Subject: Survey rover for our parks, three a year

Dear design office,

Our laboratory maps invasive plants in city parks. We need a small self-driving survey rover that patrols the paths and lawns, recognises the plants, logs their satellite position and uploads the finds. A researcher always walks with it. We expect to build three a year.

It should patrol at 1.5 m/s for 3 hours on a charge, climb 1:12 ramps and carry 2 kg of extra instruments. It must turn round on a path 1.5 m wide. Roots stand up to 15 mm proud of the paths, and the instruments must be cushioned from them. Stones up to 140 mm high must pass under its middle. Now and then it will hit a 50 mm kerb at full speed, and it must drive on afterwards.

Gates and our van limit it to 900 mm long, 650 mm wide and 650 mm high. Two people lift it, so it may weigh at most 30 kg.

We go out in fair weather, but a shower or a wet lawn must not reach the electronics. The battery must come out in the field without taking the machine apart. The researcher must be able to stop it at the machine and from a distance. It must then halt within 0.5 m from full speed, even if the software hangs or the supply fails.

We supply the sensors. The lidar is 65 x 65 x 60 mm, with four M3 holes on 36 x 48 mm, and needs a clear view all round. The two depth cameras are 90 x 25 x 25 mm, with two M3 holes 45 mm apart, and look out to either side.

Parts and making should stay under 9,000 euros a machine, without these sensors.

Kind regards,
Park survey group

# The design

## What the park asks of the machine

I budget 22 kg. The total may creep up as details fill in, so I size for 27 kg with the 2 kg of instruments: 265 N, or about 66 N a wheel.

- **Ramp on soft ground:** 265 N / 12 + 0.1 × 265 N = 49 N. On two driven wheels of 101.5 mm radius that is 49 × 0.1015 / 2 = 2.5 N m each.
- **Kerb:** a 50 mm edge touches the tyre about 30° below its axle. A front leg that slopes down at 35° takes the blow almost along its length. I take 980 N, an estimate still to be tested.
- **Volume:** three a year pays for no mould, casting or welding jig. With the price aim, this decides most processes.

## Turning without tearing the lawn

| Choice | Taken | Alternative | Why it loses |
|---|---|---|---|
| Steering | two driven front wheels, two omni wheels behind | fixed rear wheels | They scrub with 132 N × 0.7 × 0.369 m = 34 N m; the drives give at most 2 × 49 N × 0.26 m = 25 N m |
| | | swivel castors | A 203 mm wheel with 40 mm trail sweeps a 283 mm circle, where the legs are |
| Drive | motor and 4:1 belt | motor straight on the wheel | 3.5 N m / 0.05 N m/A = 70 A, from a 40 A motor |
| Springing | one swing arm a wheel | double wishbones | Twice the links and many more joints |
| Frame | bolted tube and slotted profile | welded frame | Needs a jig, and its pivots need machining after welding |
| Shell | printed sections | formed or laminated over a mould | Three shells a year must pay for the mould |

The wheelbase is 369 mm and the front track 520 mm. The rover turns about the middle of its front axle. Its rear corner sweeps a radius of about 0.61 m.

## A spine with four legs

A 50 × 50 × 3 mm stainless tube, 545 mm long, carries everything. Its wall takes threads directly, so the closed tube needs no nuts inside. Two 16 mm pins cross it near the middle, and each carries one leg on either side.

Each leg is 200 mm long from pivot to axle and has a 55° elbow, which brings the wheel out past the frame's side rails. Straps and 6 mm shoulder screws join its mitres. In each pair of screws, one strap hole is round and the other is a slot 0.6 mm longer than it is wide. The slot takes up pitch errors, so three machines need no matched drilling.

The kerb's 980 N acts 260 mm from the centreline:

- **Pivot pin at its plate:** 980 × 223 mm / 398 mm³ = 549 MPa.
- **Drive axle at its block:** 980 × 46 mm / 170 mm³ = 265 MPa, and about 510 MPa in the fillet (estimate).

Both are therefore of 42CrMo4 with a proof stress of at least 750 MPa. The arms are of 6061-T6 profile with 240 MPa proof stress; I estimate 170 MPa in the inner arm.

## Soaking up roots

Each leg has a coil-over damper of 5 N/mm with 26 mm stroke. From its loaded length of 85 mm it closes by 16.5 mm and opens by 9.5 mm. The wheel then rises 18 mm or drops about 10 mm.

At the end of bump the coil pushes with 5 × 26.5 mm = 132 N. The upper eyes hang 191 mm from the centreline, between two 5 mm aluminium bows. These bows are 50 mm apart at the spine and 15 mm apart at the tips, so they work as a truss. A single flat strip of this section would bend about 6 mm.

## Motor, belt and stopping

| | Needed | Given |
|---|---|---|
| Torque at each driven wheel | 2.5 N m | 3.5 N m rated, 5 N m peak |
| Wheel speed | 141 rpm | 143 rpm |
| Motor current at 3.5 N m | below 40 A | 3.5 / (4 × 0.05) = 17.5 A |

The belt has 92 teeth of 3 mm pitch and runs over 20 and 80 teeth. Slots in the motor plate let the motor move 1.5 mm out to tension the belt and 4 mm in to release it. Each wheel runs on two 6000 bearings.

The stop button and a radio relay lie in series with the contactor's coil and with two brake relays. A relay that drops disconnects its motor and shorts the phases. The braking force is about 100 N for each m/s, so the stopping distance is 27 × 1.5 / 100 = 0.4 m from the moment the relays drop. This needs neither software nor supply.

## Keeping water off the deck

A frame of 20 mm profile carries a 2 mm deck with the battery and electronics. The shell has eight sections round a hatch frame, split so that each fits the printer. A gutter inside its lower edge rests on foam round the deck to keep out spray from below. The hatch seals on an upstand inside a rain channel, which two hoses drain. Air enters and leaves through open side vents, and what water they admit runs out through holes in the gutter.

## Pieces and how they are made

| Pieces | Material | Process and what it asks |
|---|---|---|
| Spine | stainless 304 | sawn, drilled, tapped; straight cuts only |
| Rails, posts | aluminium 6063-T6 | sawn profile, core tapped M5 where a screw enters the end |
| Leg arms | aluminium 6061-T6 | mitre-sawn, reamed |
| Bows, deck, tray, brackets | aluminium 5052-H32 | laser-cut, bent where needed |
| Motor plates | stainless 304 | laser-cut, one bend |
| Knuckles, axle blocks, tip blocks, lugs, pivot plates | aluminium 6061-T6 | milled |
| Pins, axles | 42CrMo4, nickel-plated | turned; pins ground |
| Shell, hatch, antenna holder | PA12 | sintered from powder; ribs and bosses need no draft |

Wheels, dampers, motors, belts, pulleys, bearings and all electrical units except the power board are bought.

## Supply and cables

The pack holds 22.2 V × 16 Ah = 355 Wh, or 118 W over 3 hours. The 12 V side draws up to 61 W. With the converter's losses I allow 3.4 A, or 75 W, at the battery, which leaves 43 W for driving.

One 13 mm loom runs to each motor through the shell's front. Its keyed plug snaps into a socket on the deck, within reach through the hatch. The leads of the isolator, the charge socket and the on switch share one plug, and the other leads from the shell have a spare loop.

## Assembly and service

1. Pins, plates and bows go on the spine, then legs and dampers.
2. Motors, wheels and belts follow.
3. The rail frame is bolted on, then the wired deck and the top rails.
4. The joined shell drops onto its saddles and takes eight side screws.
5. The looms are fed in through the shell's front holes. They and the shell's leads are plugged in by hand through the hatch, which closes with four screws.

## Check against the brief

| Target | Verdict |
|---|---|
| 1.5 m/s | met: 860°/s × 0.1015 m = 1.52 m/s |
| 3 hours | to be tested; 43 W isn't shown to suffice on firm paths, as it drains the pack fully and the drives' losses are unmeasured, and long grass will shorten it; missed on soft lawn, where rolling alone takes 0.1 × 265 N × 1.5 m/s = 40 W and leaves 3 W for the losses in controllers, motors and belts: it needs a larger pack, sized by a measured run, that still passes the hatch |
| 1:12 ramp | torque met, 2.5 of 3.5 N m; grip on a wet lawn to be tested |
| 2 kg of instruments | weight met, within the 27 kg; their place and fixing holes on the crowded deck are still to be set |
| Turn on 1.5 m | met: about 1.22 m |
| 15 mm roots | travel met, 18 mm, the last 5 mm against the rubber bump stop; comfort to be tested |
| 140 mm stones | met under the spine: 181 mm loaded, 163 mm with all springs at full bump; the legs hang lower toward the wheels |
| 50 mm kerb | to be tested; calculated stresses in the front legs lie below proof, and the rear wheels' blow is not calculated, which must be done before release |
| 900 × 650 × 650 mm | met: about 811 × 566 × 588 mm over antenna, stop button, tyres and lidar |
| 30 kg | met by the 22 kg estimate; to be weighed |
| Shower and wet lawn | to be tested; vents, two 20 mm holes in the front and the gaps round the looms stay open, and the motors and cameras hang outside the shell; the motors have sealed windings and Hall sensors, as open ones would take the wheels' spray; missed at the cameras, in the same spray: they need sealed housings with windows; the 1 mm gaps in the deck at the four posts need sealant, the gutter's three notches, where leads pass outside the foam, need soft plugs, and the on switch above the right front tyre must be a sealed type |
| Battery out in the field | to be tested; the 195 mm pack must be tipped on end through a 164 × 144 mm opening |
| Stop in 0.5 m | by button or radio, 0.4 m calculated on level ground with full grip, to be tested, above all on a wet lawn; radio and relays may add at most (0.5 − 0.405) / 1.5 = 0.06 s of delay, which is still to be specified; braking starts at 150 N on front wheels that carry 132 N at rest, so their grip with the weight shifted forward is to be worked out, and if it falls short the rear wheels need brakes too; missed on a ramp, where it creeps on |
| Supplied sensors | mounting met: lidar on the roof, cameras under the side rails; clear view met by calculation, to be tested: the lidar's and the antenna's leads loop up to 553 mm above their gland, which on 8 mm spacers would be beside the dome; 30 mm spacers put the dome's foot at 498 + 30 + 39 = 567 mm, and 71 mm away its view, which reaches 7° below level, is still at 567 − 71 × 0.12 = 558 mm; the right camera's lead rises straight to the deck's edge, as a loop would hang into the top of the view: it comes at most 17 mm in front of the glass, 55 mm or more above its middle, where the view reaches up only 17 × 0.55 = 9 mm |
| Recognise, log and upload plants | not shown: computer, satellite receiver and 4G router are on the deck, but the software and the position's accuracy are to be worked out and tried |
| 9,000 euros | not costed, so not shown; parts and making must be priced before release; sawn profile, laser-cut sheet, printing and bought drives are chosen to serve it |

I accept these weak spots, save where a change is named:

- There is no holding brake. After a stop the rover creeps at 0.1 to 0.2 m/s on a 1:12 ramp, so it is parked on the level or chocked. Each driven wheel needs a spring-applied brake that the live stop circuit holds off; its place on the leg is to be worked out, its coil costs running time, and the stop on a ramp is then to be tested. The omni wheels don't hold sideways, so for a rover standing askew, its weight midway between the axles, each brake needs more than 265 N / 12 × 0.1015 m × √(0.5² + (0.185 / 0.52)²) = 1.4 N m.
- The belts have no guards and the wheels no mudguards. Each belt needs a fixed guard that keeps fingers out of both pulleys. It is to be worked out how the guard also closes the side toward the spokes, and yet lets the wheel come off and a key reach the motor's screws.
- Ahead it sees only with the lidar. Its view passes over a crawling child close in front, so a low sensor in the nose must trip the stop circuit; its range is to be worked out.
- The antenna stands proud and can snag.
- The motors turn at 570 rpm, far below their free speed, so they run inefficiently.

The model that follows still lacks the wheel brakes, the belt guards, the nose sensor, the cameras' housings, the sealed on switch, the posts' sealant, the notches' plugs, the instruments' fixing holes and the larger pack. All hold up its release; only the larger pack can follow the first trials.

design.py (build123d, millimetres) builds the pieces and their assembly, and ends with product, the parts list, where each made piece names the folder of its shop programs. Its other words: bodies: what moves as one, the first standing still; joins: how the copies of a body hold; joints: a tree, each at 0 in the pose drawn; stops: copies that meet at the end of a range; loops: pins that close a linkage; couples: gears, screws, belts and cables; rolls: how it runs on the floor; springs: their two ends; cables: drawn only; order: each copy with the way it comes from, and how far; show: about six seconds of the product at work; along: threaded on before the wire is fixed; yearly: how many are made in a year; spec: the ratings, loads, sizes and flows of such a product; drives: what moves each axis; tools: tool points with their payload. Part 1 of 4:

FILE: design.py
import functools
import math

from build123d import *

# SAM, a park survey rover. The driven wheels and the antenna face -y.

# Shell: eight sections of sintered nylon round the hatch's frame
WALL = 3
SKIRT_Z, CREASE_Z, KINK_Z, ROOF_Z = 269, 354, 412, 498
SKIRT_X, CREASE_X, ROOF_X = 250, 282, 225
SKIRT_FRONT, CREASE_FRONT, ROOF_FRONT = -286, -316, -276
SKIRT_REAR, CREASE_REAR, ROOF_REAR = 332, 369, 302
CREASE_R, ROOF_R, CORNER_R, SKIRT_R = 20, 9, 7, 1
SEAM_X, SEAM_FRONT = 100, -75
SEAM_REAR = 125  # a second seam in each side, so that a section fits the printer
RIB_T, RIB_DEEP, RIB_HOLE, RIB_BOLTS = 3, 17, 11, (310, 430)  # ribs inside the seams, bolted over a bead of sealant
LEDGE_Z, LEDGE_T, LEDGE_LIP, LEDGE_Y = 271, 2, 8, (-240, 288)  # a gutter that lies on the deck's foam seal all round
LAND_W, LAND_T = 10, 3  # its floor is thicker over the seal
NOTCH_W, NOTCH_X, NOTCH_Y = 8, 240, {-1: (145,), 1: (-42, 86)}  # leads pass outside the seal
DRAIN_D, DRAIN_Y, TROUGH_Y = 5, (-206, -174, -60, -28, 72, 111, 228, 260), (-279, 325)  # drains on both sides of each boss and wall that dams the gutter, and along its front and rear troughs
BOSS_GAP, LEAD_IN, RAMP_H, SADDLE = 0.5, 5, 6, (16, 9, 14)  # ramps centre the shell on the frame, and four saddles seat it on the top rails
PLENUM_Y, PLENUM_TOP, PLENUM_T = (-45, 100), 346, 2  # takes the fan's air to the left vents
HATCH_Y, HATCH_GAP, HATCH_SCREW, HATCH_BOSS, HATCH_RIM = (-55, SEAM_REAR), 0.5, 8.5, 8, (2, 6)  # to the battery, fuses and plugs
CHANNEL_W, CHANNEL_Z, CHANNEL_T, COAMING_W, COAMING_R = 6, 486, 2, 9, 18  # a rain channel under the hatch's gap, round the upstand that carries its seal
HATCH_BOLT, HATCH_BOLT_Z, HATCH_EAR = 50, 476, 10  # the frame's bolts pass below the channel
HOSE_X, HOSE_Y, HOSE_BORE, HOSE_D, HOSE_R, HOSE_STRAIGHT = 80, (-272, 320), 6, 9, 30, 35  # hoses drain two opposite corners of the channel through the gutter's floor
NIPPLE_BORE, NIPPLE_D, NIPPLE_L, NIPPLE_GRIP = 4, 6.5, 16, 12
SEAL_W, HATCH_SEAL, DECK_SEAL, SEAL_SQUEEZE = 8, 3, 6, 1 / 3  # foam tapes so soft that the shell's own weight seats it
PORT_X, PORT_Z, LOOM_X, LOOM_Z, PORT_D, PORT_EDGE = 212, 323, 119, 305, 20, 0.6
CUFF_D, CUFF_IN, CUFF_OUT = 15, 10, 8  # a shrunk sleeve keeps each loom from chafing in its hole
VENT_ROWS, VENT_COLUMNS, VENT_L, VENT_H = 10, 14, 15, 2
VENT_Y, VENT_Z, VENT_PITCH, VENT_STEP, VENT_SHIFT = -222, 332, 22, 5.5, 8
BOSS_W, BOSS_FLOOR, BOSS_BORE, LOW_BOSS_Z = 17, 6.5, 11, 281
SWITCH_Y, SWITCH_Z, SWITCH_WALL = -245, 306, 2
STOP_Z, CHARGE_X, ISOLATOR_X, ISOLATOR_Z = 382, 55, -50, 455  # stop button, charge socket and isolator on the tail
LIDAR_Y, LIDAR_LIFT, LIDAR_HOLES, LIDAR_THREAD, LIDAR_PLATE = -125, 30, (36, 48), 5, (64, 70, 3)  # the Livox Mid-360's holes; the lift keeps the leads over the gland below its view
GLAND_AT, PAD_Y, PAD_W, PAD_H, PAD_WALL = (56, -85), 189, 42, 6, 1.2
ANTENNA, ANTENNA_FOOT, ANTENNA_UP = (11, 94, 92), (28, 2, 10), 57  # its flared foot's width, rim and height; its middle lies ANTENNA_UP above the crease, along the facet
HOLDER, CHEEK_H, CHEEK_T = (76, 90, 2), 18, 3

# Spine and bows
SPINE, SPINE_WALL, SPINE_R, SPINE_Z, SPINE_Y = 50, 3, 5, 215, (-260, 285)
LIGHTEN_D, LIGHTEN_AT = 25, (75, 120, 165)  # lightening holes down through the spine, on either side of the pivots
BOW_T, BOW_R, BOW_W, BOW_HALF, BOW_FLAT, BOW_KNEE, BOW_TAPER = 5, 8, 50, 200, 45, 170, 105
BOW_Y = {-1: -217, 1: 241}
BOW_SCREW = 15
TIP_W, TIP_H, TIP_L, TIP_Y, TIP_PAD = 18, 15, 35, -14, 18
TIP_X = BOW_HALF - TIP_W / 2
TIP_BOLTS, TIP_PIN, TIP_SLOT_END = (4.5, 13.5), 27, 17  # from the block's outer end
BOW_DROP = (SPINE - TIP_H) / 2
FORK_GAP = 8.4

# Frame of 20 x 20 profile, slot 6
RAIL, RAIL_R, SLOT, LIP, SLOT_W, SLOT_SHOULDER, SLOT_DEEP, CORE = 20, 1.5, 6.2, 1.6, 11, 3.3, 6.1, 4.2
RAIL_Z = SPINE_Z + SPINE / 2 + BOW_T + RAIL / 2
RAIL_X, FRAME_Y, END_THREAD = 206, (-251, 299), 14
POST_Y, TOP_RAIL_Z = (-190, 244), 481  # the inner frame that the shell's side screws go into
DECK_Z, DECK_T, DECK_HALF, DECK_Y, DECK_SCREWS = RAIL_Z + RAIL / 2, 2, 231, (-250, 298), (-170, 170)
SEAT_X = RAIL_X + RAIL / 2 + BOSS_GAP
LEDGE_X = SEAT_X + LEAD_IN
HANGER, HANGER_SCREW, CAMERA_Z, CAMERA, CAMERA_HOLES, CAMERA_THREAD = (76, 100, 3), 25, 177, (90, 25, 25), 45, 3  # the RealSense D435's holes; the cameras lie behind the tyres
HANGER_Z = DECK_Z - 1 - HANGER[1] / 2
STRIP_W, STRIP_T, STRIP_L, LED_PITCH, STRIP_X = 10, 0.5, 400, 16, 224

# Legs: x across the robot, u along the leg from its pivot, n square to the leg's plane
LEG_Y, WHEEL_R = sum(BOW_Y.values()) / 2, 203 / 2
PIVOT_Y, PIVOT_D, PIVOT_FIT, PIVOT_PLAY = 20, 16, 0.05, 0.5
PIVOT_PLATE, PIVOT_BOLT, PIVOT_SUNK = (70, 44, 12), (7, 14), 5  # four bolts draw both plates against the spine
KNUCKLE_X, KNUCKLE_W, KNUCKLE_L, KNUCKLE_R, KNUCKLE_BLEND, KNUCKLE_BOLTS = 38, 45, 39, 13, 7.5, (10, 35)
LEG_L, ARM_X, ELBOW_U, ELBOW_ANGLE = 200, 200, 108, 55
STRAP_T, FIT_D, FIT_L = 6, 6, 30  # ISO 7379 shoulder screws set and hold the leg's angles
FIT_SLOT, BUTT_GAP = 0.6, 0.7  # of each pair, one stands in reamed holes and one in slots that take up their pitch; the arms' sawn ends touch nothing
ELBOW_IN, ELBOW_OUT, STRAP_END = (13, 30), (9, 22), 7
ROOT_OUT, ROOT_W = (16, 70), 26  # the root straps relieve the inner arm where a kerb bends it most
BLOCK_W, BLOCK_HALF, BLOCK_TOP, BLOCK_BOTTOM = 28, 16, 11, -RAIL / 2 - STRAP_T
TOE_L, TOE_T, FOOT_HOLES, FOOT_THREAD = 4, 3, (6, 10), 12
LUG_U, LUG_L, LUG_SCREW, EAR_W, EYE_D = 160, 44, 15, 14, 12
LUG_BOLTS = [LUG_U - LUG_SCREW, LUG_U + LUG_SCREW]  # through the lug, the arm and the axle block's tongue
TONGUE_L = LEG_L - BLOCK_HALF - LUG_U + LUG_L / 2
INNER_L = (ARM_X - KNUCKLE_X - KNUCKLE_W) / math.sin(math.radians(ELBOW_ANGLE))
ROOT_U = ELBOW_U - INNER_L * math.cos(math.radians(ELBOW_ANGLE))
OUTER_L = LEG_L - BLOCK_HALF - ELBOW_U
PIVOT_HALF = KNUCKLE_X + KNUCKLE_W + 1 + PIVOT_PLAY

# Coil-over dampers
DAMPER_L, BUMP, DROOP, EYE_W = 85, 16.5, 9.5, 8
PIN_L, PIN_HOLE, PIN_WASHER = 20, 6.1, 1.6  # the eyes swing on 6 mm shoulder screws, 0.4 longer than fork and washer: the lock nut seats on the shoulder and can't pinch the fork
COIL_D, COIL_WIRE, COIL_TURNS, COIL_FROM, COIL_TO, BARREL_D, PISTON_AT, PISTON_T = 20, 2.2, 9, 18, 68, 14, 31.5, 3
COIL_PLAY, SPIGOT_L, ROD_D, BUFFER_D, BUFFER_L = 0.2, 3, 4, 11, 9  # spigots centre the coil; the rubber bump stop takes the last 4.5 mm

# Drive: HTD 3M belt, 20 : 80
PINION_TEETH, PULLEY_TEETH, BELT_TEETH, BELT_PITCH, BELT_W = 20, 80, 92, 3, 15
BELT_BACK, BELT_LAND, BELT_TOOTH, GROOVE_DEEP = 0.8, 0.38, ((0.45, 1.1), (0.85, 0)), 1.28
BELT_CENTRES = 55.4  # gives the 276 mm belt its length
MOTOR_X, MOTOR_U, MOTOR_D, MOTOR_L, MOTOR_BASE, MOTOR_PCD, SHAFT_D, SHAFT_L = 208, 14, 63, 75, 12, 44, 8, 30
MOTOR_N, BELT_LEAN = math.sqrt(BELT_CENTRES**2 - MOTOR_U**2), math.degrees(math.asin(MOTOR_U / BELT_CENTRES))
CAN_CAP = 12.5  # from the can's end to the seam of its cap
BOOT_D, BOOT_BACK, BOOT_END = (11, 15), 6.25, 58  # the loom's boot, which points away from the axle
PLATE_T, PLATE_R, PLATE_HALF, PLATE_TOP, PLATE_WAIST, PLATE_FOOT, PLATE_BORE, PLATE_CORNER = 3, 3, 25, 35, 32, 25, 28, 7
TENSION, SLACKEN = 1.5, 4  # the motor slides away from the axle to tighten the belt, and toward it to let the belt over the flange
PULLEY_X, PULLEY_W, FLANGE_T, PULLEY_BORE, PINION_HUB = 219, 18.5, 1, 30, 7
WHEEL_X, TYRE_W, RIM_R, HUB_D, HUB_Z, WEB_Z, WHEEL_PCD, SPOKES = 260, 45, 75, 36, (-20, 19), (-18, 6), 48, 5
WHEEL_BEARINGS, TREAD_PITCHES, TREAD_DEEP, CROWN_R, CROWN_ANGLE, TUBE_R = (-19, 9), 18, 1.4, 26, 50, 15
WALL_RIBS = (0.25, 0.75)  # moulded rings, as shares of the tyre's side wall
ADAPTER_D, ADAPTER_BORE, ADAPTER_SPIGOT, ADAPTER_FIT = 58, 22, 3, 0.1
ADAPTER_T = WHEEL_X + WEB_Z[0] - PULLEY_X - PULLEY_W
AXLE_D, AXLE_SHOULDER, AXLE_FIT, JOURNAL_R = 10, 14, 0.02, 0.3  # the fillet fits the 6000 bearing's corner
SHANK_D, SHANK_R, SHANK_LEAD_IN, AXLE_BAR = 12, 0.8, 1, 16  # the axle's end in the block
POCKET_DEEP, POCKET_PLAY = 2, 0.2  # each locking screw's tip stands in a pocket of the axle
BEARING_D, BEARING_W, BEARING_RING, BEARING_SEAT = 26, 8, 15.1, 25.99  # 6000-2RS in a K7 seat

# Omni wheels
OMNI_X, OMNI_ROW, OMNI_ROLLERS, ROLLER_D, ROLLER_L, ROLLER_PIN = 239, 10, 18, 19, 20, 3
OMNI_HUB, OMNI_HUB_D, OMNI_FLANGE, OMNI_DISH_R, OMNI_PCD = 14, 32, 5.5, 69, 48
OMNI_BEARINGS = (-OMNI_HUB, OMNI_HUB - BEARING_W)
COLLAR_D, COLLAR_L, COLLAR_NOSE = 30, 12, 2
ROLLER_R = WHEEL_R - ROLLER_D / 2

# On the deck
BATTERY_Y, BATTERY, BATTERY_PLUG_X, STRAP_X, STRAP_W, WEBBING = -148, (195, 76, 66), 80, 55, 25, 2
TRAY_H, TRAY_FLANGES, TRAY_STUDS, WINDOW_H, THIN, THIN_R = 25, (50, 170), (160, 50), 6, 1.5, 2
BATTERY_PAD = (20, 60, 3)  # foam beside the straps, over the studs' heads
UNITS = {  # places (x, y, turn), then the case's length, width and height
    "Motor controller": ([(-177, -125, 90), (177, -125, 90)], (75, 70, 20)),
    "Brake relay": ([(-165, -35, 90), (165, -35, 90)], (52, 35, 36)),
    "Contactor": ([(48, -78, 0)], (54, 40, 58)),
    "Bus block": ([(-48, -78, 0)], (80, 34, 22)),
    "Main fuse": ([(55, -34, 0)], (60, 26, 20)),
    "Shell connector": ([(-52, -34, 0)], (70, 32, 25)),
    "Supply fuse": ([(55, 0, 0)], (44, 20, 20)),
    "Charge fuse": ([(-52, 2, 0)], (44, 20, 20)),
    "Converter": ([(-125, 70, 90)], (74, 74, 32)),
    "Router": ([(-115, 205, 0)], (83, 74, 25)),
    "Satellite receiver": ([(65, 215, 0)], (60, 45, 16)),
    "Radio relay": ([(150, 185, 0)], (65, 45, 25)),
    "USB hub": ([(0, 138, 0)], (104, 28, 12)),
}
ON_PADS, UNIT_PAD, EAR_L, EAR_T = ("Router", "Satellite receiver", "Radio relay", "USB hub"), (20, 25, 3), 12, 3  # the others are screwed down by their ears
POLES = ("run", "battery", "minus", "charge", "on in", "on out")
TERMINALS = {  # kind, x and y: on the lid, or in the side wall that y reaches
    "Motor controller": {**{name: ("screw", 13 * k, -28) for k, name in enumerate(("plus", "minus", "U", "V", "W"), -2)}, "data": ("USB-C", -15, 28), "Hall": ("6-way", 15, 28)},
    "Brake relay": {**{f"{name} {pole}": ("tab", x, y) for name, x in (("make", -19), ("break", -8), ("common", 5)) for pole, y in (("U", -12), ("V", 12))}, "coil": ("2-way", 18, 0)},
    "Contactor": {"in": ("stud", 14, -8), "out": ("stud", -14, -8), "coil": ("2-way", 0, 11)},
    "Bus block": {"plus": ("stud", 28, -9), "plus right": ("screw", 0, -9), "plus left": ("screw", -28, -9), "minus": ("stud", 28, 9), "minus right": ("screw", 12, 9), "minus charge": ("screw", -2, 9), "minus left": ("screw", -16, 9), "minus low": ("screw", -30, 9)},
    "Main fuse": {"in": ("stud", 15, 0), "out": ("stud", -15, 0)},
    "Shell connector": {**{name: ("screw", 25 - 10 * k, -9) for k, name in enumerate(POLES)}, "plug": ("power plug", 0, 6)},
    "Supply fuse": {"in": ("tab", 17, 0), "out": ("tab", -17, 0)},
    "Charge fuse": {"in": ("tab", 17, 0), "out": ("tab", -17, 0)},
    "Converter": {"plus": ("screw", -24, -30), "minus": ("screw", -12, -30), "out": ("2-way", 18, -30)},
    "Router": {"power": ("4-way", 28, -37), "data": ("RJ45", 8, -37), "lidar": ("RJ45", -12, -37), "aerial": ("SMA", -25, 37)},
    "Satellite receiver": {"data": ("USB-C", 0, -22.5), "aerial": ("SMA", 0, 22.5)},
    "Radio relay": {"loop": ("4-way", -20, -12)},
    "USB hub": {**{name: ("USB-A", 20 * k, 0) for k, name in enumerate(("left", "right", "receiver", "board"), -2)}, "computer": ("USB-C", 40, 0)},
}
POSTS = {"stud": (6, 12), "screw": (8, 3), "tab": (6.3, 9), "SMA": (6.35, 9)}  # across and high
SOCKETS = {  # width, height and depth, then the width and height of the keyway, or of the rib if negative
    "RJ45": (11.7, 6.9, 14, 4, 3), "USB-A": (12.5, 5.1, 9, 11, -2.4), "USB-C": (8.4, 2.6, 6.2, 0, 0), "XT90": (20, 9, 10, 4, -2),
    "2-way": (8, 5, 7, 3, 1), "4-way": (7, 7, 8, 2, 1.4), "6-way": (13, 4, 5, 7, 1), "power plug": (62, 11, 12, 5, -2),
}
PLUG_L, SHELL_PLUG_H = 20, 12  # kept free in front of each socket; the shell plug's grip
LOOM_D, LOOM_LANE, LOOM_MOUTH, LOOP_R, WIRE_R = 13, 116, -50, 40, 18  # the looms' sockets lie beside the hatch's opening
LOOM_PLUG_D, LOOM_TAIL, LOOM_GRIP, LOOM_NOSE, LOOM_BARB = 15, 16, 20, (10, 12), 0.4
LOOM_END = LOOM_GRIP + LOOM_TAIL  # from the mouth to the end of either half
CLIP_Y = LOOM_MOUTH + LOOM_END - LOOM_TAIL / 2
BOARD_AT, BOARD, BOARD_HOLES, STANDOFF = (0, 65), (110, 90, 1.6), (100, 80), 10
BOARD_PLUGS = {
    "12 V": (-35, -36), "fan": (-16, -36), "lidar": (0, -36), "computer": (16, -36), "router": (32, -36),
    "stop": (-37, 36), "radio": (-21, 36), "contactor": (-6, 36), "left brake": (6, 36), "right brake": (18, 36), "lights": (34, 36),
}
BOARD_R, BOARD_HOLE, BOARD_USB, PLUG_PITCH = 3, 3.2, 45, 3.81
COMPUTER_AT, COMPUTER, COMPUTER_HOLES = (150, 60), (79, 100, 1.6), (58, 86)  # Jetson Orin Nano carrier pattern
FAN_GAP, FAN_Y, FAN_MOUNT, FAN_Z, FAN_FOOT_HOLES = 1.5, 27, (68, 76, 40), 42, (32, 20)
FAN_AT = (FAN_GAP - LEDGE_X, FAN_Y)
CLINCH_SHANK, CLINCH_BODY, STUD_D = (5.4, 0.9), (7.9, 2), 4  # self-clinching nuts and studs, M4

UP, DOWN = (Align.CENTER, Align.CENTER, Align.MIN), (Align.CENTER, Align.CENTER, Align.MAX)
CLEAR = {3: 3.4, 4: 4.5, 5: 5.5, 6: 6.6}
PITCH = {3: 0.5, 4: 0.7, 5: 0.8, 6: 1}
SIDES = (-1, 1)
X, Y, Z = Vector(1, 0, 0), Vector(0, 1, 0), Vector(0, 0, 1)


def polar(r, degrees):
    return r * math.cos(math.radians(degrees)), r * math.sin(math.radians(degrees))


def grid(a, b):
    return [(i * a / 2, j * b / 2) for i in SIDES for j in SIDES]


def at(origin, z=Z, x=None):
    return Plane(origin=origin, x_dir=x, z_dir=z).location


def turned(*outline):
    """A solid of revolution about z, from (radius, z) corners."""
    with BuildPart() as part:
        with BuildSketch(Plane.XZ):
            Polygon(*outline, align=None)
        revolve(axis=Axis.Z)
    return part.part


def ring(bore, outside, length):
    return turned((bore / 2, 0), (outside / 2, 0), (outside / 2, length), (bore / 2, length))


def folded(path, thickness, radius, width):
    """A strip with its width along y, bent along its middle line in the XZ plane."""
    with BuildPart() as strip:
        with BuildLine(Plane.XZ) as line:
            FilletPolyline(*path, radius=radius + thickness / 2)
        (x0, z0), (x1, z1) = path[:2]
        with BuildSketch(Plane((x0, 0, z0), Y, (x1 - x0, 0, z1 - z0))):
            Rectangle(width, thickness)
        sweep(path=line.wire())
    return strip.part


# ---------------------------------------------------------------- shell


def facet(a, b, z):
    """Where the slope from a to b, each (across, height), lies at height z, and its outward normal."""
    run, rise = b[0] - a[0], b[1] - a[1]
    out = math.copysign(1, a[0]) / math.hypot(run, rise)
    return a[0] + run * (z - a[1]) / rise, (rise * out, -run * out)


SIDE_LOW, SIDE_HIGH = ((SKIRT_X, SKIRT_Z), (CREASE_X, CREASE_Z)), ((CREASE_X, CREASE_Z), (ROOF_X, ROOF_Z))
FRONT_LOW, FRONT_HIGH = ((SKIRT_FRONT, SKIRT_Z), (CREASE_FRONT, CREASE_Z)), ((CREASE_FRONT, CREASE_Z), (ROOF_FRONT, ROOF_Z))
REAR_LOW, REAR_HIGH = ((SKIRT_REAR, SKIRT_Z), (CREASE_REAR, CREASE_Z)), ((CREASE_REAR, KINK_Z), (ROOF_REAR, ROOF_Z))


def on_side(slope, side, y, z, inside=0):
    x, (nx, nz) = facet(*slope, z)
    normal = Vector(side * nx, 0, nz)
    return Plane(Vector(side * x, y, z) - normal * inside, Y * side, normal)


def on_end(slope, x, z, inside=0):
    y, (ny, nz) = facet(*slope, z)
    normal = Vector(0, ny, nz)
    return Plane(Vector(x, y, z) - normal * inside, X, normal)


@functools.cache
def hull(inset):
    """The shell's outer body, or the room that lies inset inside it and is open below."""
    low = SKIRT_Z - 30
    across = [(facet(*SIDE_LOW, low)[0], low), (CREASE_X, CREASE_Z), (ROOF_X, ROOF_Z)]
    across += [(-x, z) for x, z in across[::-1]]
    along = [(facet(*REAR_LOW, low)[0], low), (CREASE_REAR, CREASE_Z), (CREASE_REAR, KINK_Z), (ROOF_REAR, ROOF_Z), (ROOF_FRONT, ROOF_Z), (CREASE_FRONT, CREASE_Z), (facet(*FRONT_LOW, low)[0], low)]
    with BuildPart() as body:
        for plane, outline, mode in ((Plane.XZ, across, Mode.ADD), (Plane.YZ, along, Mode.INTERSECT)):
            with BuildSketch(plane) as section:
                Polygon(*outline, align=None)
                if inset:
                    offset(amount=-inset, kind=Kind.INTERSECTION)
                if inset <= WALL:
                    fillet([v for v in section.vertices() if SKIRT_Z < v.Y < KINK_Z + 1], CREASE_R - inset)
            extrude(amount=CREASE_REAR + 10, both=True, mode=mode)
        if inset <= WALL:
            corners = [e for e in body.edges() if e.bounding_box().size.X > 0.01 and e.bounding_box().size.Y + e.bounding_box().size.Z > 0.01 and e.bounding_box().size.Z > 0.01]
            fillet(corners, CORNER_R + WALL - inset)
            fillet(body.faces().sort_by(Axis.Z)[-1].edges(), ROOF_R - inset)
        split(bisect_by=Plane.XY.offset(SKIRT_Z - bool(inset)))
        if not inset:
            fillet(body.faces().sort_by(Axis.Z)[0].edges(), SKIRT_R)
    return body.part


HATCH_L, HATCH_MID = HATCH_Y[1] - HATCH_Y[0], sum(HATCH_Y) / 2
HATCH_BOLTS = [(Vector(side * SEAM_X, HATCH_MID + s * HATCH_BOLT, HATCH_BOLT_Z), X * side) for side in SIDES for s in SIDES]
HATCH_BOLTS += [(Vector(s * HATCH_BOLT, y, HATCH_BOLT_Z), Y * end) for end, y in zip(SIDES, HATCH_Y) for s in SIDES]


def seam_bolts():
    """Each bolt through two ribs: its place on the seam, and the way that its head looks."""
    roof = ROOF_Z - RIB_HOLE
    bolts = []
    for side in SIDES:
        x = side * SEAM_X
        walls = [on_end(slope, x, z, RIB_HOLE).origin for slopes in ((FRONT_LOW, FRONT_HIGH), (REAR_LOW, REAR_HIGH)) for slope, z in zip(slopes, RIB_BOLTS)]
        bolts += [(p, X * side) for p in walls + [Vector(x, y, roof) for y in (-200, -110, 160, 230)]]
        for end, y in zip(SIDES, (SEAM_FRONT, SEAM_REAR)):
            walls = [on_side(slope, side, y, z, RIB_HOLE).origin for slope, z in zip((SIDE_LOW, SIDE_HIGH), RIB_BOLTS)]
            bolts += [(p, Y * end) for p in walls + [Vector(side * 150, y, roof)]]
    return bolts + HATCH_BOLTS


def hose_ends(end):
    """The roots of a hose's nipples: under the hatch's channel, and on the gutter's floor."""
    return Vector(end * HOSE_X, HATCH_Y[end > 0] - end * (RIB_T + CHANNEL_W / 2), CHANNEL_Z - CHANNEL_T), Vector(end * HOSE_X, HOSE_Y[end > 0], LEDGE_Z + LEDGE_T)


def nipple():
    bore, r = NIPPLE_BORE / 2, NIPPLE_D / 2
    return turned((bore, 0), (r, 0), (r, NIPPLE_L - 2), (r - 0.4, NIPPLE_L), (bore, NIPPLE_L))


def drain_hose(end):
    top, foot = (root + Z * s * (NIPPLE_L - NIPPLE_GRIP) for s, root in zip(SIDES, hose_ends(end)))
    with BuildPart() as hose:
        with BuildLine() as path:
            FilletPolyline(top, top - Z * HOSE_STRAIGHT, foot + Z * 2 * HOSE_STRAIGHT, foot, radius=HOSE_R)
        with BuildSketch(Plane(top)):
            Circle(HOSE_D / 2)
            Circle(HOSE_BORE / 2, mode=Mode.SUBTRACT)
        sweep(path=path.wire())
    return hose.part


@functools.cache
def ledge():
    def opening(grow):
        with BuildSketch(Plane.XY.offset(LEDGE_Z), mode=Mode.PRIVATE) as plan:
            with Locations((0, sum(LEDGE_Y) / 2)):
                Rectangle(2 * (LEDGE_X + grow), LEDGE_Y[1] - LEDGE_Y[0] + 2 * grow)
            with Locations(*[(side * RAIL_X, y) for side in SIDES for y in NOTCH_Y[side]]):
                SlotOverall(2 * (NOTCH_X - RAIL_X + grow), NOTCH_W + 2 * grow)
        return plan.sketch

    with BuildPart() as gutter:
        with Locations((0, 0, LEDGE_Z)):
            Box(2 * CREASE_X, 2 * CREASE_REAR, LEDGE_T, align=UP)
        add(hull(0), mode=Mode.INTERSECT)
        with Locations((0, sum(LEDGE_Y) / 2, LEDGE_Z)):
            Box(2 * (LEDGE_X + LAND_W), LEDGE_Y[1] - LEDGE_Y[0] + 2 * LAND_W, LAND_T, align=UP)
        extrude(opening(LEDGE_T), amount=LEDGE_LIP)
        extrude(opening(0), amount=LEDGE_LIP, mode=Mode.SUBTRACT)
        drains = [(side * NOTCH_X, y) for side in SIDES for y in DRAIN_Y] + [(x, y) for x in (-PORT_X, -LOOM_X, 0, LOOM_X, PORT_X) for y in TROUGH_Y]
        with Locations(*[(x, y, LEDGE_Z) for x, y in drains]):
            Cylinder(DRAIN_D / 2, LEDGE_T, align=UP, mode=Mode.SUBTRACT)
        with Locations(*[hose_ends(end)[1] for end in SIDES]):
            add(nipple())
            Cylinder(NIPPLE_BORE / 2, LEDGE_T, align=DOWN, mode=Mode.SUBTRACT)
    return gutter.part


def shell_section(x0, x1, y0, y1):
    """The skin between two seams each way, with a rib along each seam."""
    with BuildPart() as section:
        add(hull(0))
        with Locations((x0, y0, 0)):
            Box(x1 - x0, y1 - y0, ROOF_Z + 1, align=Align.MIN, mode=Mode.INTERSECT)
        with BuildPart(mode=Mode.SUBTRACT):
            add(hull(WALL))
            with Locations((x0 + RIB_T, y0 + RIB_T, 0)):
                Box(x1 - x0 - 2 * RIB_T, y1 - y0 - 2 * RIB_T, ROOF_Z, align=Align.MIN, mode=Mode.INTERSECT)
        add(hull(RIB_DEEP), mode=Mode.SUBTRACT)
        with BuildPart():
            add(ledge())
            with Locations(*[at(p, way, Z) for p, way in HATCH_BOLTS]):
                Box(HATCH_EAR, HATCH_EAR, 2 * RIB_T)
            with Locations((x0, y0, 0)):
                Box(x1 - x0, y1 - y0, ROOF_Z, align=Align.MIN, mode=Mode.INTERSECT)
        with Locations(*[at(p, way) for p, way in seam_bolts()]):
            Cylinder(CLEAR[3] / 2, 2 * RIB_T + 1, mode=Mode.SUBTRACT)
    return section.part


def plenum():
    length, high, reach = PLENUM_Y[1] - PLENUM_Y[0], PLENUM_TOP - LEDGE_Z, (Align.MAX, Align.CENTER, Align.MIN)
    with BuildPart() as duct:
        with Locations((-LEDGE_X, sum(PLENUM_Y) / 2, LEDGE_Z)):
            Box(CREASE_X - LEDGE_X, length, high, align=reach)
            with Locations((-PLENUM_T, 0, 0)):
                Box(CREASE_X - LEDGE_X, length - 2 * PLENUM_T, high - PLENUM_T, align=reach, mode=Mode.SUBTRACT)
        add(hull(WALL / 2), mode=Mode.INTERSECT)
        with Locations(at((-LEDGE_X, FAN_Y, DECK_Z + DECK_T + FAN_Z), -X)):
            Cylinder(FAN_BORE / 2 + 1, PLENUM_T, align=UP, mode=Mode.SUBTRACT)
    return duct.part


HATCH_SEAT_Z, INSERT_D, INSERT_L = ROOF_Z - WALL - HATCH_SEAL * (1 - SEAL_SQUEEZE), 4, 4
HATCH_SCREWS = grid(2 * (SEAM_X - HATCH_SCREW), HATCH_L - 2 * HATCH_SCREW)
COAMING = RIB_T + CHANNEL_W  # from the frame's edge


def hatch_plan(inset, radius=0):
    """The outline of the hatch's frame, drawn in by inset; from the upstand inward its corners are arcs about one centre."""
    with BuildSketch(mode=Mode.PRIVATE) as plan:
        Rectangle(2 * (SEAM_X - inset), HATCH_L - 2 * inset)
        if radius or inset >= COAMING:
            fillet(plan.vertices(), radius or COAMING_R + COAMING - inset)
    return plan.sketch


def hatch_band(outer, inner, top, bottom):
    with BuildPart() as band:
        with BuildSketch(Plane.XY.offset(top)):
            add(hatch_plan(outer))
            add(hatch_plan(inner), mode=Mode.SUBTRACT)
        extrude(amount=bottom - top)
    return band.part


def make_hatch_frame():  # channel and seat in one piece, with the hatch's screws outside the seal
    with BuildPart() as frame:
        add(shell_section(-SEAM_X, SEAM_X, *HATCH_Y))
        with Locations((0, HATCH_MID, ROOF_Z)):
            Box(2 * (SEAM_X - RIB_T), HATCH_L - 2 * RIB_T, WALL, align=DOWN, mode=Mode.SUBTRACT)
        with Locations((0, HATCH_MID)):
            add(hatch_band(RIB_T, COAMING, CHANNEL_Z, CHANNEL_Z - CHANNEL_T))
            add(hatch_band(COAMING, COAMING + CHANNEL_T, HATCH_SEAT_Z, CHANNEL_Z - CHANNEL_T))
            add(hatch_band(COAMING, COAMING + COAMING_W, HATCH_SEAT_Z, HATCH_SEAT_Z - CHANNEL_T))
        reach, high = HATCH_SCREW - RIB_T, ROOF_Z - WALL - CHANNEL_Z
        for x, y in HATCH_SCREWS:  # a boss in each corner, for a heat-set insert
            with BuildSketch(Plane((x, HATCH_MID + y, CHANNEL_Z))) as boss:
                with Locations((math.copysign(reach - HATCH_BOSS / 2, x) / 2, math.copysign(reach - HATCH_BOSS / 2, y) / 2)):
                    Rectangle(reach + HATCH_BOSS / 2, reach + HATCH_BOSS / 2)
                fillet(boss.vertices().sort_by_distance((-x, -y))[0], HATCH_BOSS / 2)
            extrude(amount=high)
            with Locations((x, HATCH_MID + y, CHANNEL_Z + high)):
                Hole(INSERT_D / 2, INSERT_L + 2)
        with Locations(*[at(hose_ends(end)[0], -Z) for end in SIDES]):
            add(nipple())
            Cylinder(NIPPLE_BORE / 2, CHANNEL_T, align=DOWN, mode=Mode.SUBTRACT)
    return frame.part


def shell_side(side, y0, y1):
    x0, x1 = sorted((side * SEAM_X, side * (CREASE_X + 10)))
    seat, ceiling, rail_top = SEAT_X, ROOF_Z - WALL / 2, TOP_RAIL_Z + RAIL / 2
    with BuildPart() as section:
        add(shell_section(x0, x1, y0, y1))
        with Locations((side * RAIL_X, 0, ROOF_Z - WALL - 1)):  # the ribs clear the top rail
            Box(RAIL + 2, POST_Y[1] - POST_Y[0], RAIL + 8, align=DOWN, mode=Mode.SUBTRACT)
        for end, y in [(end, y) for end, y in zip(SIDES, POST_Y) if y0 < y < y1]:
            inner = lambda slope, z: (side * (facet(*slope, z)[0] - WALL / 2), z)
            ramp = lambda z: [(side * seat, z + RAMP_H), (side * LEDGE_X, z)]
            head, top = LOW_BOSS_Z + BOSS_W / 2, TOP_RAIL_Z - RAIL / 2
            with BuildSketch(Plane.XZ.offset(-y)):  # bosses
                Polygon(*ramp(LEDGE_Z), inner(SIDE_LOW, LEDGE_Z), inner(SIDE_LOW, head), (side * seat, head), align=None)
                Polygon(*ramp(top), inner(SIDE_HIGH, top), inner(SIDE_HIGH, ROOF_Z - ROOF_R), (side * (seat + 3.5), ceiling), (side * seat, ceiling), align=None)
            extrude(amount=BOSS_W / 2, both=True)
            with BuildSketch(Plane.XZ.offset(-y)):  # the lower one's gusset
                Polygon((side * seat, head), inner(SIDE_LOW, head), inner(SIDE_LOW, CREASE_Z - 6), align=None)
            extrude(amount=RIB_T / 2, both=True)
            wide, thick, deep = SADDLE
            stop, tip = RAIL / 2 + BOSS_GAP, rail_top - deep
            saddle = [(-RAIL / 2, ceiling), (-RAIL / 2, rail_top), (stop, rail_top), (stop, tip + RAMP_H + 2), (stop + LEAD_IN, tip), (stop + thick, tip), (stop + thick, ceiling)]
            with BuildSketch(Plane.YZ.offset(side * RAIL_X)):
                Polygon(*[(y + end * a, z) for a, z in saddle], align=None)
            extrude(amount=wide / 2, both=True)
            with Locations(*[at((side * (seat + BOSS_FLOOR), y, z), X * side) for z in (LOW_BOSS_Z, TOP_RAIL_Z)]):
                Cylinder(BOSS_BORE / 2, CREASE_X - seat, align=UP, mode=Mode.SUBTRACT)
                Cylinder(CLEAR[6] / 2, BOSS_FLOOR, align=DOWN, mode=Mode.SUBTRACT)  # wide for M5, as the shell's length scatters
        if y0 == SEAM_FRONT and side < 0:
            add(plenum())
        vents = [(VENT_Y + row * VENT_SHIFT + k * VENT_PITCH, VENT_Z - row * VENT_STEP) for row in range(VENT_ROWS) for k in range(VENT_COLUMNS)]
        with Locations(*[on_side(SIDE_LOW, side, y, z).location for y, z in vents if y0 - VENT_L / 2 + 1 < y < y1 + VENT_L / 2 - 1]):
            Box(VENT_L, VENT_H, 2 * WALL + 0.4, mode=Mode.SUBTRACT)
        if y0 < CREASE_FRONT:
            with Locations(*[on_end(FRONT_LOW, side * x, z).location for x, z in ((PORT_X, PORT_Z), (LOOM_X, LOOM_Z))]):
                CounterSinkHole(PORT_D / 2, PORT_D / 2 + PORT_EDGE, 2 * WALL, 90)
        if y0 < CREASE_FRONT and side > 0:
            with Locations(on_side(SIDE_LOW, side, SWITCH_Y, SWITCH_Z, SWITCH_WALL).location):
                Cylinder(ROUND_ROCKER_SWITCH_HOLE / 2, 4 * WALL, mode=Mode.SUBTRACT)
                Cylinder(ROUND_ROCKER_SWITCH_BEZEL / 2 + 1, WALL, align=DOWN, mode=Mode.SUBTRACT)
    return section.part


def make_shell_front_left():
    return shell_side(-1, CREASE_FRONT - 10, SEAM_FRONT)


def make_shell_front_right():
    return shell_side(1, CREASE_FRONT - 10, SEAM_FRONT)


def make_shell_side_left():
    return shell_side(-1, SEAM_FRONT, SEAM_REAR)


def make_shell_side_right():
    return shell_side(1, SEAM_FRONT, SEAM_REAR)


def make_shell_rear_left():
    return shell_side(-1, SEAM_REAR, CREASE_REAR + 10)


def make_shell_rear_right():
    return shell_side(1, SEAM_REAR, CREASE_REAR + 10)


def make_shell_nose():
    with BuildPart() as section:
        add(shell_section(-SEAM_X, SEAM_X, CREASE_FRONT - 10, HATCH_Y[0]))
        with Locations(*[(x, LIDAR_Y + y, ROOF_Z) for x, y in grid(*LIDAR_HOLES)]):
            Hole(CLEAR[3] / 2, WALL + 1)
        with Locations((*GLAND_AT, ROOF_Z)):
            Hole(CABLE_GLAND_D / 2 + 0.2, WALL + 1)
    return section.part


ISOLATOR_AT = on_end(REAR_HIGH, ISOLATOR_X, ISOLATOR_Z).location * Rot(0, 0, 180)
CHARGE_AT = at((CHARGE_X, CREASE_REAR, STOP_Z), Y, X)


def make_shell_tail():
    with BuildPart() as section:
        add(shell_section(-SEAM_X, SEAM_X, HATCH_Y[1], CREASE_REAR + 10))
        with Locations(ISOLATOR_AT):
            Hole(ROTARY_CAM_SWITCH_CENTRE / 2, WALL + 1)
            with Locations(*grid(ROTARY_CAM_SWITCH_E, ROTARY_CAM_SWITCH_E)):
                Hole(CLEAR[4] / 2, WALL + 1)
        with Locations(CHARGE_AT):
            Hole(CIRCULAR_CONNECTOR_THREAD / 2 + 0.2, WALL + 1)
            with Locations((0, 0, CIRCULAR_CONNECTOR_NZ + CIRCULAR_CONNECTOR_NUTT)):
                Cylinder(CIRCULAR_CONNECTOR_FLANGE / 2 + 3, WALL, align=DOWN, mode=Mode.SUBTRACT)
        with Locations(at((0, CREASE_REAR, STOP_Z), Y)):
            Hole(EMERGENCY_STOP_D / 2 + 0.2, WALL + 1)  # 22 mm panel hole
        with Locations(at((0, CREASE_REAR - EMERGENCY_STOP_PANEL, STOP_Z), -Y)):
            Cylinder(EMERGENCY_STOP_NUT / 2 + 1.5, WALL, align=UP, mode=Mode.SUBTRACT)
        with Locations((0, PAD_Y, ROOF_Z)):
            Hole(5, WALL + 1)  # for the satellite antenna's plug
    return section.part


def make_hatch():  # flush with the roof
    (thick, deep), edge, rim = HATCH_RIM, RIB_T + HATCH_GAP, COAMING + COAMING_W + HATCH_GAP
    with BuildPart() as hatch:
        with BuildSketch():
            add(hatch_plan(edge, 1))
            with Locations((0, HATCH_L / 2 - edge)):  # to prise it up
                SlotOverall(14, 2, mode=Mode.SUBTRACT)
        extrude(amount=-WALL)
        add(hatch_band(rim, rim + thick, -WALL, -WALL - deep))
        with Locations(*HATCH_SCREWS):
            CounterSinkHole(CLEAR[3] / 2, 3.4, counter_sink_angle=90)
    return hatch.part


def make_hatch_seal():  # its ends are butted and bonded
    edge = COAMING + (COAMING_W - SEAL_W) / 2
    return hatch_band(edge, edge + SEAL_W, HATCH_SEAL, 0)


def make_roof_pad():
    with BuildPart() as pad:
        with BuildSketch():
            RectangleRounded(PAD_W, PAD_W, 4)
        extrude(amount=PAD_H)
        chamfer(pad.edges().group_by(Axis.Z)[-1], 0.5)
        with BuildSketch():  # room for the satellite antenna
            RectangleRounded(PAD_W - 6, PAD_W - 6, 1)
        extrude(amount=PAD_H - PAD_WALL, mode=Mode.SUBTRACT)
    return pad.part


def antenna_section(grow, height):
    """Across the antenna and its flared foot, which stands on z = 0."""
    (wide, rim, high), thick = ANTENNA_FOOT, ANTENNA[0]
    half = [(wide / 2 + grow, 0), (wide / 2 + grow, rim + grow / 2), (thick / 2 + grow, high + grow / 2), (thick / 2 + grow, height)]
    with BuildSketch(Plane.XZ, mode=Mode.PRIVATE) as section:
        Polygon(*half, *[(-x, z) for x, z in half[::-1]], align=None)
        fillet([v for v in section.vertices() if rim + grow < v.Y < height], 8 - grow)
    return section.sketch


def make_antenna_holder():  # the antenna's foot slides in between its cheeks
    with BuildPart() as holder:
        with BuildSketch():
            RectangleRounded(*HOLDER[:2], 3)
        extrude(amount=-HOLDER[2])
        extrude(antenna_section(CHEEK_T, CHEEK_H), amount=HOLDER[1] / 2 - 1, both=True)
        extrude(antenna_section(0.2, CHEEK_H), amount=HOLDER[1], both=True, mode=Mode.SUBTRACT)
        chamfer(holder.edges().filter_by(Axis.Y).group_by(Axis.Z)[-1], 0.8)
    return holder.part


def flat_plate(length, width, thickness, corner, holes):
    with BuildPart() as plate:
        with BuildSketch():
            RectangleRounded(length, width, corner)
            for x, y, d in holes:
                with Locations((x, y)):
                    Circle(d / 2, mode=Mode.SUBTRACT)
        extrude(amount=thickness)
    return plate.part


def make_lidar_plate():  # backs the roof under the lidar
    return flat_plate(*LIDAR_PLATE, 5, [(x, y, CLEAR[3]) for x, y in grid(*LIDAR_HOLES)])


# ---------------------------------------------------------------- spine, bows and frame

# Tapped straight into the stainless wall, whose thread bears 8.7 kN in M4 and 10.9 kN in M5: more than either screw.
SPINE_THREADS = [(4, (x, y + dy, s * SPINE / 2), (0, 0, -s)) for y in BOW_Y.values() for x, dy in grid(2 * BOW_SCREW, 2 * BOW_SCREW) for s in SIDES]
SPINE_THREADS += [(5, (s * BOW_SCREW, y, SPINE / 2), (0, 0, -1)) for y in BOW_Y.values() for s in SIDES]
SPINE_HOLES = [(LEG_Y + end * PIVOT_Y, 0, PIVOT_D + 0.5) for end in SIDES] + [(LEG_Y + y, z, CLEAR[5]) for y, z in grid(2 * PIVOT_BOLT[0], 2 * PIVOT_BOLT[1])]
SPINE_LIGHTENING = [(0, LEG_Y + end * y) for end in SIDES for y in LIGHTEN_AT]


def make_spine():
    with BuildPart() as spine:
        with BuildSketch(Plane.XZ.offset(-SPINE_Y[1])):
            RectangleRounded(SPINE, SPINE, SPINE_R)
            RectangleRounded(SPINE - 2 * SPINE_WALL, SPINE - 2 * SPINE_WALL, SPINE_R - SPINE_WALL, mode=Mode.SUBTRACT)
        extrude(amount=SPINE_Y[1] - SPINE_Y[0])
        for size in (4, 5):
            with Locations(*[at(p, way) for d, p, way in SPINE_THREADS if d == size]):
                Cylinder(size / 2, SPINE_WALL + 1, align=UP, mode=Mode.SUBTRACT)
        for y, z, d in SPINE_HOLES:
            with Locations(at((0, y, z), X)):
                Cylinder(d / 2, SPINE, mode=Mode.SUBTRACT)
        with Locations(*SPINE_LIGHTENING):
            Hole(LIGHTEN_D / 2)
    return spine.part


BOW_PATH = [(s * x, BOW_T / 2 - z) for s in SIDES for x, z in ((BOW_FLAT, 0), (BOW_KNEE, BOW_DROP), (BOW_HALF, BOW_DROP))[::s]]
BOW_EDGE = [(BOW_TAPER, -BOW_W / 2), (BOW_HALF - TIP_W, TIP_Y), (BOW_HALF, TIP_Y), (BOW_HALF, TIP_Y + TIP_PAD), (BOW_HALF - TIP_W, TIP_Y + TIP_PAD), (BOW_TAPER, BOW_W / 2)]
BOW_OUTLINE = BOW_EDGE + [(-x, y) for x, y in BOW_EDGE[::-1]]
BOW_HOLES = [(x, y, CLEAR[4]) for x, y in grid(2 * BOW_SCREW, 2 * BOW_SCREW)] + [(s * BOW_SCREW, 0, CLEAR[5]) for s in SIDES]
BOW_HOLES += [(s * TIP_X, TIP_Y + y, CLEAR[3]) for s in SIDES for y in TIP_BOLTS]


def make_bow():
    with BuildPart() as bow:
        add(folded(BOW_PATH, BOW_T, BOW_R, BOW_W + 2))
        with BuildSketch():
            Polygon(*BOW_OUTLINE, align=None)
            for x, y, d in BOW_HOLES:
                with Locations((x, y)):
                    Circle(d / 2, mode=Mode.SUBTRACT)
        extrude(amount=BOW_DROP + BOW_T, both=True, mode=Mode.INTERSECT)
    return bow.part


def make_tip_block():
    with BuildPart() as block:
        Box(TIP_W, TIP_L, TIP_H, align=(Align.CENTER, Align.MIN, Align.CENTER))
        with BuildSketch():
            with Locations((0, TIP_L)):
                SlotOverall(2 * (TIP_L - TIP_SLOT_END), FORK_GAP, rotation=90)
            with Locations(*[(0, y) for y in TIP_BOLTS]):
                Circle(CLEAR[3] / 2)
        extrude(amount=TIP_H, both=True, mode=Mode.SUBTRACT)
        with Locations(at((0, TIP_PIN, 0), X)):
            Cylinder(PIN_HOLE / 2, TIP_W, mode=Mode.SUBTRACT)
    return block.part


SLOT_SIDE = [(SLOT / 2, RAIL / 2), (SLOT / 2, RAIL / 2 - LIP), (SLOT_W / 2, RAIL / 2 - LIP), (SLOT_W / 2, RAIL / 2 - SLOT_SHOULDER), (SLOT_W / 2 - SLOT_DEEP + SLOT_SHOULDER, RAIL / 2 - SLOT_DEEP)]
SLOT_OUTLINE = SLOT_SIDE + [(-a, b) for a, b in SLOT_SIDE[::-1]]
# from, to, tapped ends, mitres, cross holes (x, diameter, axis); the frame's cross holes reach the screws that hide in the slots
PROFILES = {
    "End rail": (-RAIL_X - RAIL / 2, RAIL_X + RAIL / 2, False, (0, 0), [(s * RAIL_X, CORE, Y) for s in SIDES]),
    "Side rail": (FRAME_Y[0] + RAIL / 2, FRAME_Y[1] - RAIL / 2, True, (0, 0), [(y, CORE, Y) for y in BOW_Y.values()] + [(y, CORE, Z) for y in POST_Y]),
    "Cross rail": (-RAIL_X + RAIL / 2, RAIL_X - RAIL / 2, True, (0, 0), [(s * BOW_SCREW, CLEAR[5], Z) for s in SIDES]),
    "Post": (DECK_Z, TOP_RAIL_Z - RAIL / 2, True, (0, 0), []),
    "Top rail": (POST_Y[0] - RAIL / 2, POST_Y[1] + RAIL / 2, False, (0, 0), [(y, CORE, Z) for y in POST_Y]),
    "Inner arm": (BUTT_GAP - INNER_L, -BUTT_GAP, False, (90 - ELBOW_ANGLE, -ELBOW_ANGLE / 2), [(x, FIT_D, Z) for x in [s - INNER_L for s in ROOT_OUT] + [-s for s in ELBOW_IN]]),
    "Outer arm": (BUTT_GAP, OUTER_L - BUTT_GAP, False, (ELBOW_ANGLE / 2, 0), [(x, FIT_D, Z) for x in [*ELBOW_OUT, *[u - ELBOW_U for u in LUG_BOLTS]]]),
}


def profile(name):
    start, end, tapped, mitres, holes = PROFILES[name]
    with BuildPart() as rail:
        with BuildSketch(Plane.YZ.offset(start - RAIL)):
            RectangleRounded(RAIL, RAIL, RAIL_R)
            with PolarLocations(0, 4):
                Polygon(*SLOT_OUTLINE[::-1], align=None, mode=Mode.SUBTRACT)
            Circle(CORE / 2, mode=Mode.SUBTRACT)
        extrude(amount=end - start + 2 * RAIL)
        for x, mitre, keep in zip((start, end), mitres, (Keep.TOP, Keep.BOTTOM)):
            split(bisect_by=Plane((x, 0, 0), z_dir=(*polar(1, -mitre), 0)), keep=keep)
        if tapped:
            with Locations(at((start, 0, 0), X), at((end, 0, 0), -X)):
                Cylinder(2.5, END_THREAD, align=UP, mode=Mode.SUBTRACT)
        for x, d, axis in holes:
            with Locations(at((x, 0, 0), axis, X)):
                Cylinder(d / 2, RAIL, mode=Mode.SUBTRACT)
    return rail.part


def make_end_rail():
    return profile("End rail")


def make_side_rail():
    return profile("Side rail")


def make_cross_rail():
    return profile("Cross rail")


def make_post():
    return profile("Post")


def make_top_rail():
    return profile("Top rail")


def make_inner_arm():
    return profile("Inner arm")


def make_outer_arm():
    return profile("Outer arm")


def make_camera_hanger():
    holes = [(s * HANGER_SCREW, RAIL_Z - HANGER_Z, CLEAR[5]) for s in SIDES] + [(s * CAMERA_HOLES / 2, CAMERA_Z - HANGER_Z, CLEAR[3]) for s in SIDES]
    return flat_plate(*HANGER, 2, holes)


# ---------------------------------------------------------------- legs


PIVOT_HEADS = [(s * PIVOT_BOLT[0], s * PIVOT_BOLT[1]) for s in SIDES]
PIVOT_TAPS = [(-x, y) for x, y in PIVOT_HEADS]  # for the other plate's bolts

def make_pivot_plate():
    length, height, thick = PIVOT_PLATE
    with BuildPart() as plate:
        with BuildSketch():
            RectangleRounded(length, height, 2)
        extrude(amount=thick)
        with Locations(*[(end * PIVOT_Y, 0, thick) for end in SIDES]):
            CounterSinkHole(PIVOT_D / 2, PIVOT_D / 2 + 0.3, counter_sink_angle=90)
        with Locations(*[(x, y, thick) for x, y in PIVOT_HEADS]):
            CounterBoreHole(CLEAR[5] / 2, 5, PIVOT_SUNK)
        with Locations(*PIVOT_TAPS):
            Hole(2.5)
        with Locations(*[at((end * PIVOT_Y, 0, thick / 2), -Y) for end in SIDES]):
            Cylinder(2.5, height / 2, align=UP, mode=Mode.SUBTRACT)  # set screws
    return plate.part


PIVOT_THREAD, AXLE_THREAD, BREAK = 16, 12, 0.5


def tapped_end(d, depth, z, way):
    """The corners of a tapped hole in a turned piece's end at z, from its mouth to the drill's point."""
    core, deep = (d - PITCH[d]) / 2, depth + 4
    return [(d / 2, z), (d / 2, z + way * depth), (core, z + way * depth), (core, z + way * deep), (0, z + way * (deep + 0.6 * core))]


def make_pivot_pin():
    r, z = (PIVOT_D - PIVOT_FIT) / 2, PIVOT_HALF
    return turned(*tapped_end(6, PIVOT_THREAD, -z, 1)[::-1], (r - BREAK, -z), (r, BREAK - z), (r, z - BREAK), (r - BREAK, z), *tapped_end(6, PIVOT_THREAD, z, -1))


def make_knuckle():  # x along the leg, z along the pivot
    with BuildPart() as knuckle:
        with BuildSketch() as outline:
            Rectangle(KNUCKLE_L, RAIL, align=(Align.MIN, Align.CENTER))
            Circle(KNUCKLE_R)
            fillet([v for v in outline.vertices() if 0 < v.X < KNUCKLE_R], KNUCKLE_BLEND)
            Circle(FLANGED_BUSH_OD / 2, mode=Mode.SUBTRACT)
        extrude(amount=KNUCKLE_W)
        chamfer([e for e in knuckle.edges().filter_by(GeomType.CIRCLE) if e.is_closed], 0.3)
        with Locations(*[at((ROOT_U, 0, z), Y) for z in KNUCKLE_BOLTS]):
            Cylinder(FIT_D / 2, RAIL, mode=Mode.SUBTRACT)
    return knuckle.part


ROOT_STRAP = [KNUCKLE_W - z for z in KNUCKLE_BOLTS], ROOT_OUT, 90 - ELBOW_ANGLE
ELBOW_STRAP = ELBOW_IN, ELBOW_OUT, ELBOW_ANGLE


def strap_holes(before, after, angle):
    """The round holes, next to the mitre, then the slots, each with the way that it lies."""
    return [(-min(before), 0), polar(min(after), angle)], [((-max(before), 0), 0), (polar(max(after), angle), angle)]


def fitted_slot(centre, angle):
    with BuildSketch(mode=Mode.PRIVATE) as slot:
        with Locations(centre):
            SlotCenterToCenter(FIT_SLOT, FIT_D, rotation=angle)
    return slot.sketch


def dog_leg(before, after, angle, width):
    """A strap over a mitre, with its holes before the bend along -x and after it, turned by angle, where it narrows to the arm."""
    mitre, half = math.tan(math.radians(angle / 2)) * width / 2, width / 2
    back, tip, side = -max(before) - STRAP_END, Vector(polar(max(after) + STRAP_END, angle)), Vector(polar(RAIL / 2, angle + 90))
    holes, slots = strap_holes(before, after, angle)
    with BuildPart() as strap:
        with BuildSketch() as outline:
            Polygon((back, -half), (mitre, -half), tip - side, tip + side, (-mitre, half), (back, half), align=None)
            fillet(outline.vertices(), 4)
            with Locations(*holes):
                Circle(FIT_D / 2, mode=Mode.SUBTRACT)
            add([fitted_slot(*slot) for slot in slots], mode=Mode.SUBTRACT)
        extrude(amount=STRAP_T / 2, both=True)
    return strap.part


def make_root_strap():
    return dog_leg(*ROOT_STRAP, ROOT_W)


def make_elbow_strap():
    return dog_leg(*ELBOW_STRAP, RAIL)


def make_axle_block():  # x along the axle, y along the leg
    with BuildPart() as block:
        with BuildSketch(Plane.YZ):
            Polygon((-BLOCK_HALF - TONGUE_L, BLOCK_BOTTOM), (BLOCK_HALF + TOE_L, BLOCK_BOTTOM), (BLOCK_HALF + TOE_L, BLOCK_BOTTOM + TOE_T), (BLOCK_HALF, BLOCK_BOTTOM + TOE_T), (BLOCK_HALF, BLOCK_TOP), (-BLOCK_HALF, BLOCK_TOP), (-BLOCK_HALF, -RAIL / 2), (-BLOCK_HALF - TONGUE_L, -RAIL / 2), align=None)
            Circle(SHANK_D / 2, mode=Mode.SUBTRACT)
        extrude(amount=BLOCK_W / 2, both=True)
        chamfer(block.edges().filter_by(GeomType.CIRCLE), SHANK_LEAD_IN)  # clears the axle's fillet
        with Locations((0, LUG_BOLTS[1] - LEG_L)):
            Hole(FIT_D / 2)
        extrude(fitted_slot((0, LUG_BOLTS[0] - LEG_L), 90), amount=BLOCK_BOTTOM, mode=Mode.SUBTRACT)
        with Locations(*[(x, y, BLOCK_TOP) for x, y in grid(2 * FOOT_HOLES[0], 2 * FOOT_HOLES[1])]):
            Hole(2, FOOT_THREAD)  # for the motor plate's foot, on either hand
            Hole((4 - PITCH[4]) / 2, FOOT_THREAD + 3)
        with Locations(at((0, 0, 0), Y)):
            Cylinder(2.5, BLOCK_HALF, align=UP, mode=Mode.SUBTRACT)
    return block.part


def leg_axes(end):
    """The pivot, and the directions u and n, of the front (-1) or rear (1) legs."""
    slope = math.asin((SPINE_Z - WHEEL_R) / LEG_L)
    return Vector(0, LEG_Y + end * PIVOT_Y, SPINE_Z), Vector(0, end * math.cos(slope), -math.sin(slope)), Vector(0, end * math.sin(slope), math.cos(slope))


def top_eye(end):
    return Vector(0, BOW_Y[end] - end * (TIP_Y + TIP_PIN), SPINE_Z)


def eye_height():
    """The damper's lower eye above the arm's top face."""
    pivot, u, n = leg_axes(1)
    top = top_eye(1) - pivot
    return top.dot(n) - math.sqrt(DAMPER_L**2 - (top.dot(u) - LUG_U) ** 2) - RAIL / 2


LUG_EYE, LUG_FORK = eye_height(), TIP_X - ARM_X


def swing(stroke):
    """How far a leg turns upward, and its damper with it, while the damper shortens by stroke."""
    span, arm = (top_eye(1) - leg_axes(1)[0]).length, math.hypot(LUG_U, LUG_EYE + RAIL / 2)
    facing = lambda a, b, c: math.degrees(math.acos((a * a + b * b - c * c) / (2 * a * b)))
    return facing(span, arm, DAMPER_L) - facing(span, arm, DAMPER_L - stroke), facing(span, DAMPER_L, arm) - facing(span, DAMPER_L - stroke, arm)


def make_damper_lug():
    with BuildPart() as lug:
        with Locations((LUG_FORK - TIP_W / 2, 0, 0)):
            Box(RAIL / 2 - LUG_FORK + TIP_W / 2, LUG_L, STRAP_T, align=(Align.MIN, Align.CENTER, Align.MIN))
        with Locations((LUG_FORK, 0, STRAP_T)):
            Box(TIP_W, EAR_W, LUG_EYE + EYE_D / 2 - STRAP_T, align=UP)
        with Locations((LUG_FORK, 0, LUG_EYE - EYE_D / 2 - 1)):
            Box(FORK_GAP, EAR_W, 2 * EYE_D, align=UP, mode=Mode.SUBTRACT)
        with Locations(at((LUG_FORK, 0, LUG_EYE), X)):
            Cylinder(PIN_HOLE / 2, TIP_W, mode=Mode.SUBTRACT)
        with Locations((0, LUG_SCREW)):
            Hole(FIT_D / 2)
        extrude(fitted_slot((0, -LUG_SCREW), 90), amount=STRAP_T, mode=Mode.SUBTRACT)
    return lug.part


def damper_eye(z):
    with BuildPart() as eye:
        with Locations(at((0, 0, z), X)):
            Cylinder(EYE_D / 2, EYE_W)
            Cylinder(PIN_HOLE / 2, EYE_W, mode=Mode.SUBTRACT)
    return eye.part


COIL_SPIGOT = (COIL_D - COIL_PLAY) / 2 - COIL_WIRE


def make_damper_barrel():  # from the upper eye down
    roof, floor, r, bore = -PISTON_AT + BUMP, -PISTON_AT - PISTON_T - DROOP, BARREL_D / 2, ROD_D / 2 + 0.05
    seat = [(r, 3 - COIL_FROM), (COIL_D / 2, 3 - COIL_FROM), (COIL_D / 2, -COIL_FROM), (COIL_SPIGOT, -COIL_FROM), (COIL_SPIGOT, -COIL_FROM - SPIGOT_L), (r, -COIL_FROM - SPIGOT_L - 1)]
    with BuildPart() as barrel:
        add(turned((0, -4), (3.5, -4), (3.5, -11), (r, -13), *seat, (r, floor - 3), (bore, floor - 3), (bore, floor), (5.55, floor), (5.55, roof), (0, roof)))
        add(damper_eye(0))
    return barrel.part


def make_damper_rod():
    r = ROD_D / 2
    seat = [(r, -COIL_TO), (COIL_SPIGOT - 1, -COIL_TO), (COIL_SPIGOT - 1, SPIGOT_L - COIL_TO), (COIL_SPIGOT, SPIGOT_L - COIL_TO), (COIL_SPIGOT, -COIL_TO), (COIL_D / 2, -COIL_TO), (COIL_D / 2, -COIL_TO - 2)]
    with BuildPart() as rod:
        add(turned((0, -PISTON_AT), (5.5, -PISTON_AT), (5.5, -PISTON_AT - PISTON_T), (r, -PISTON_AT - PISTON_T), *seat, (3.5, -COIL_TO - 6), (3.5, 4 - DAMPER_L), (0, 4 - DAMPER_L)))
        add(damper_eye(-DAMPER_L))
    return rod.part


def make_damper_bump_stop():
    r, top = BUFFER_D / 2, BUFFER_L - COIL_TO
    return turned((ROD_D / 2, -COIL_TO), (r, -COIL_TO), (r, top - BUFFER_L / 2), (r - 1.5, top), (ROD_D / 2, top))
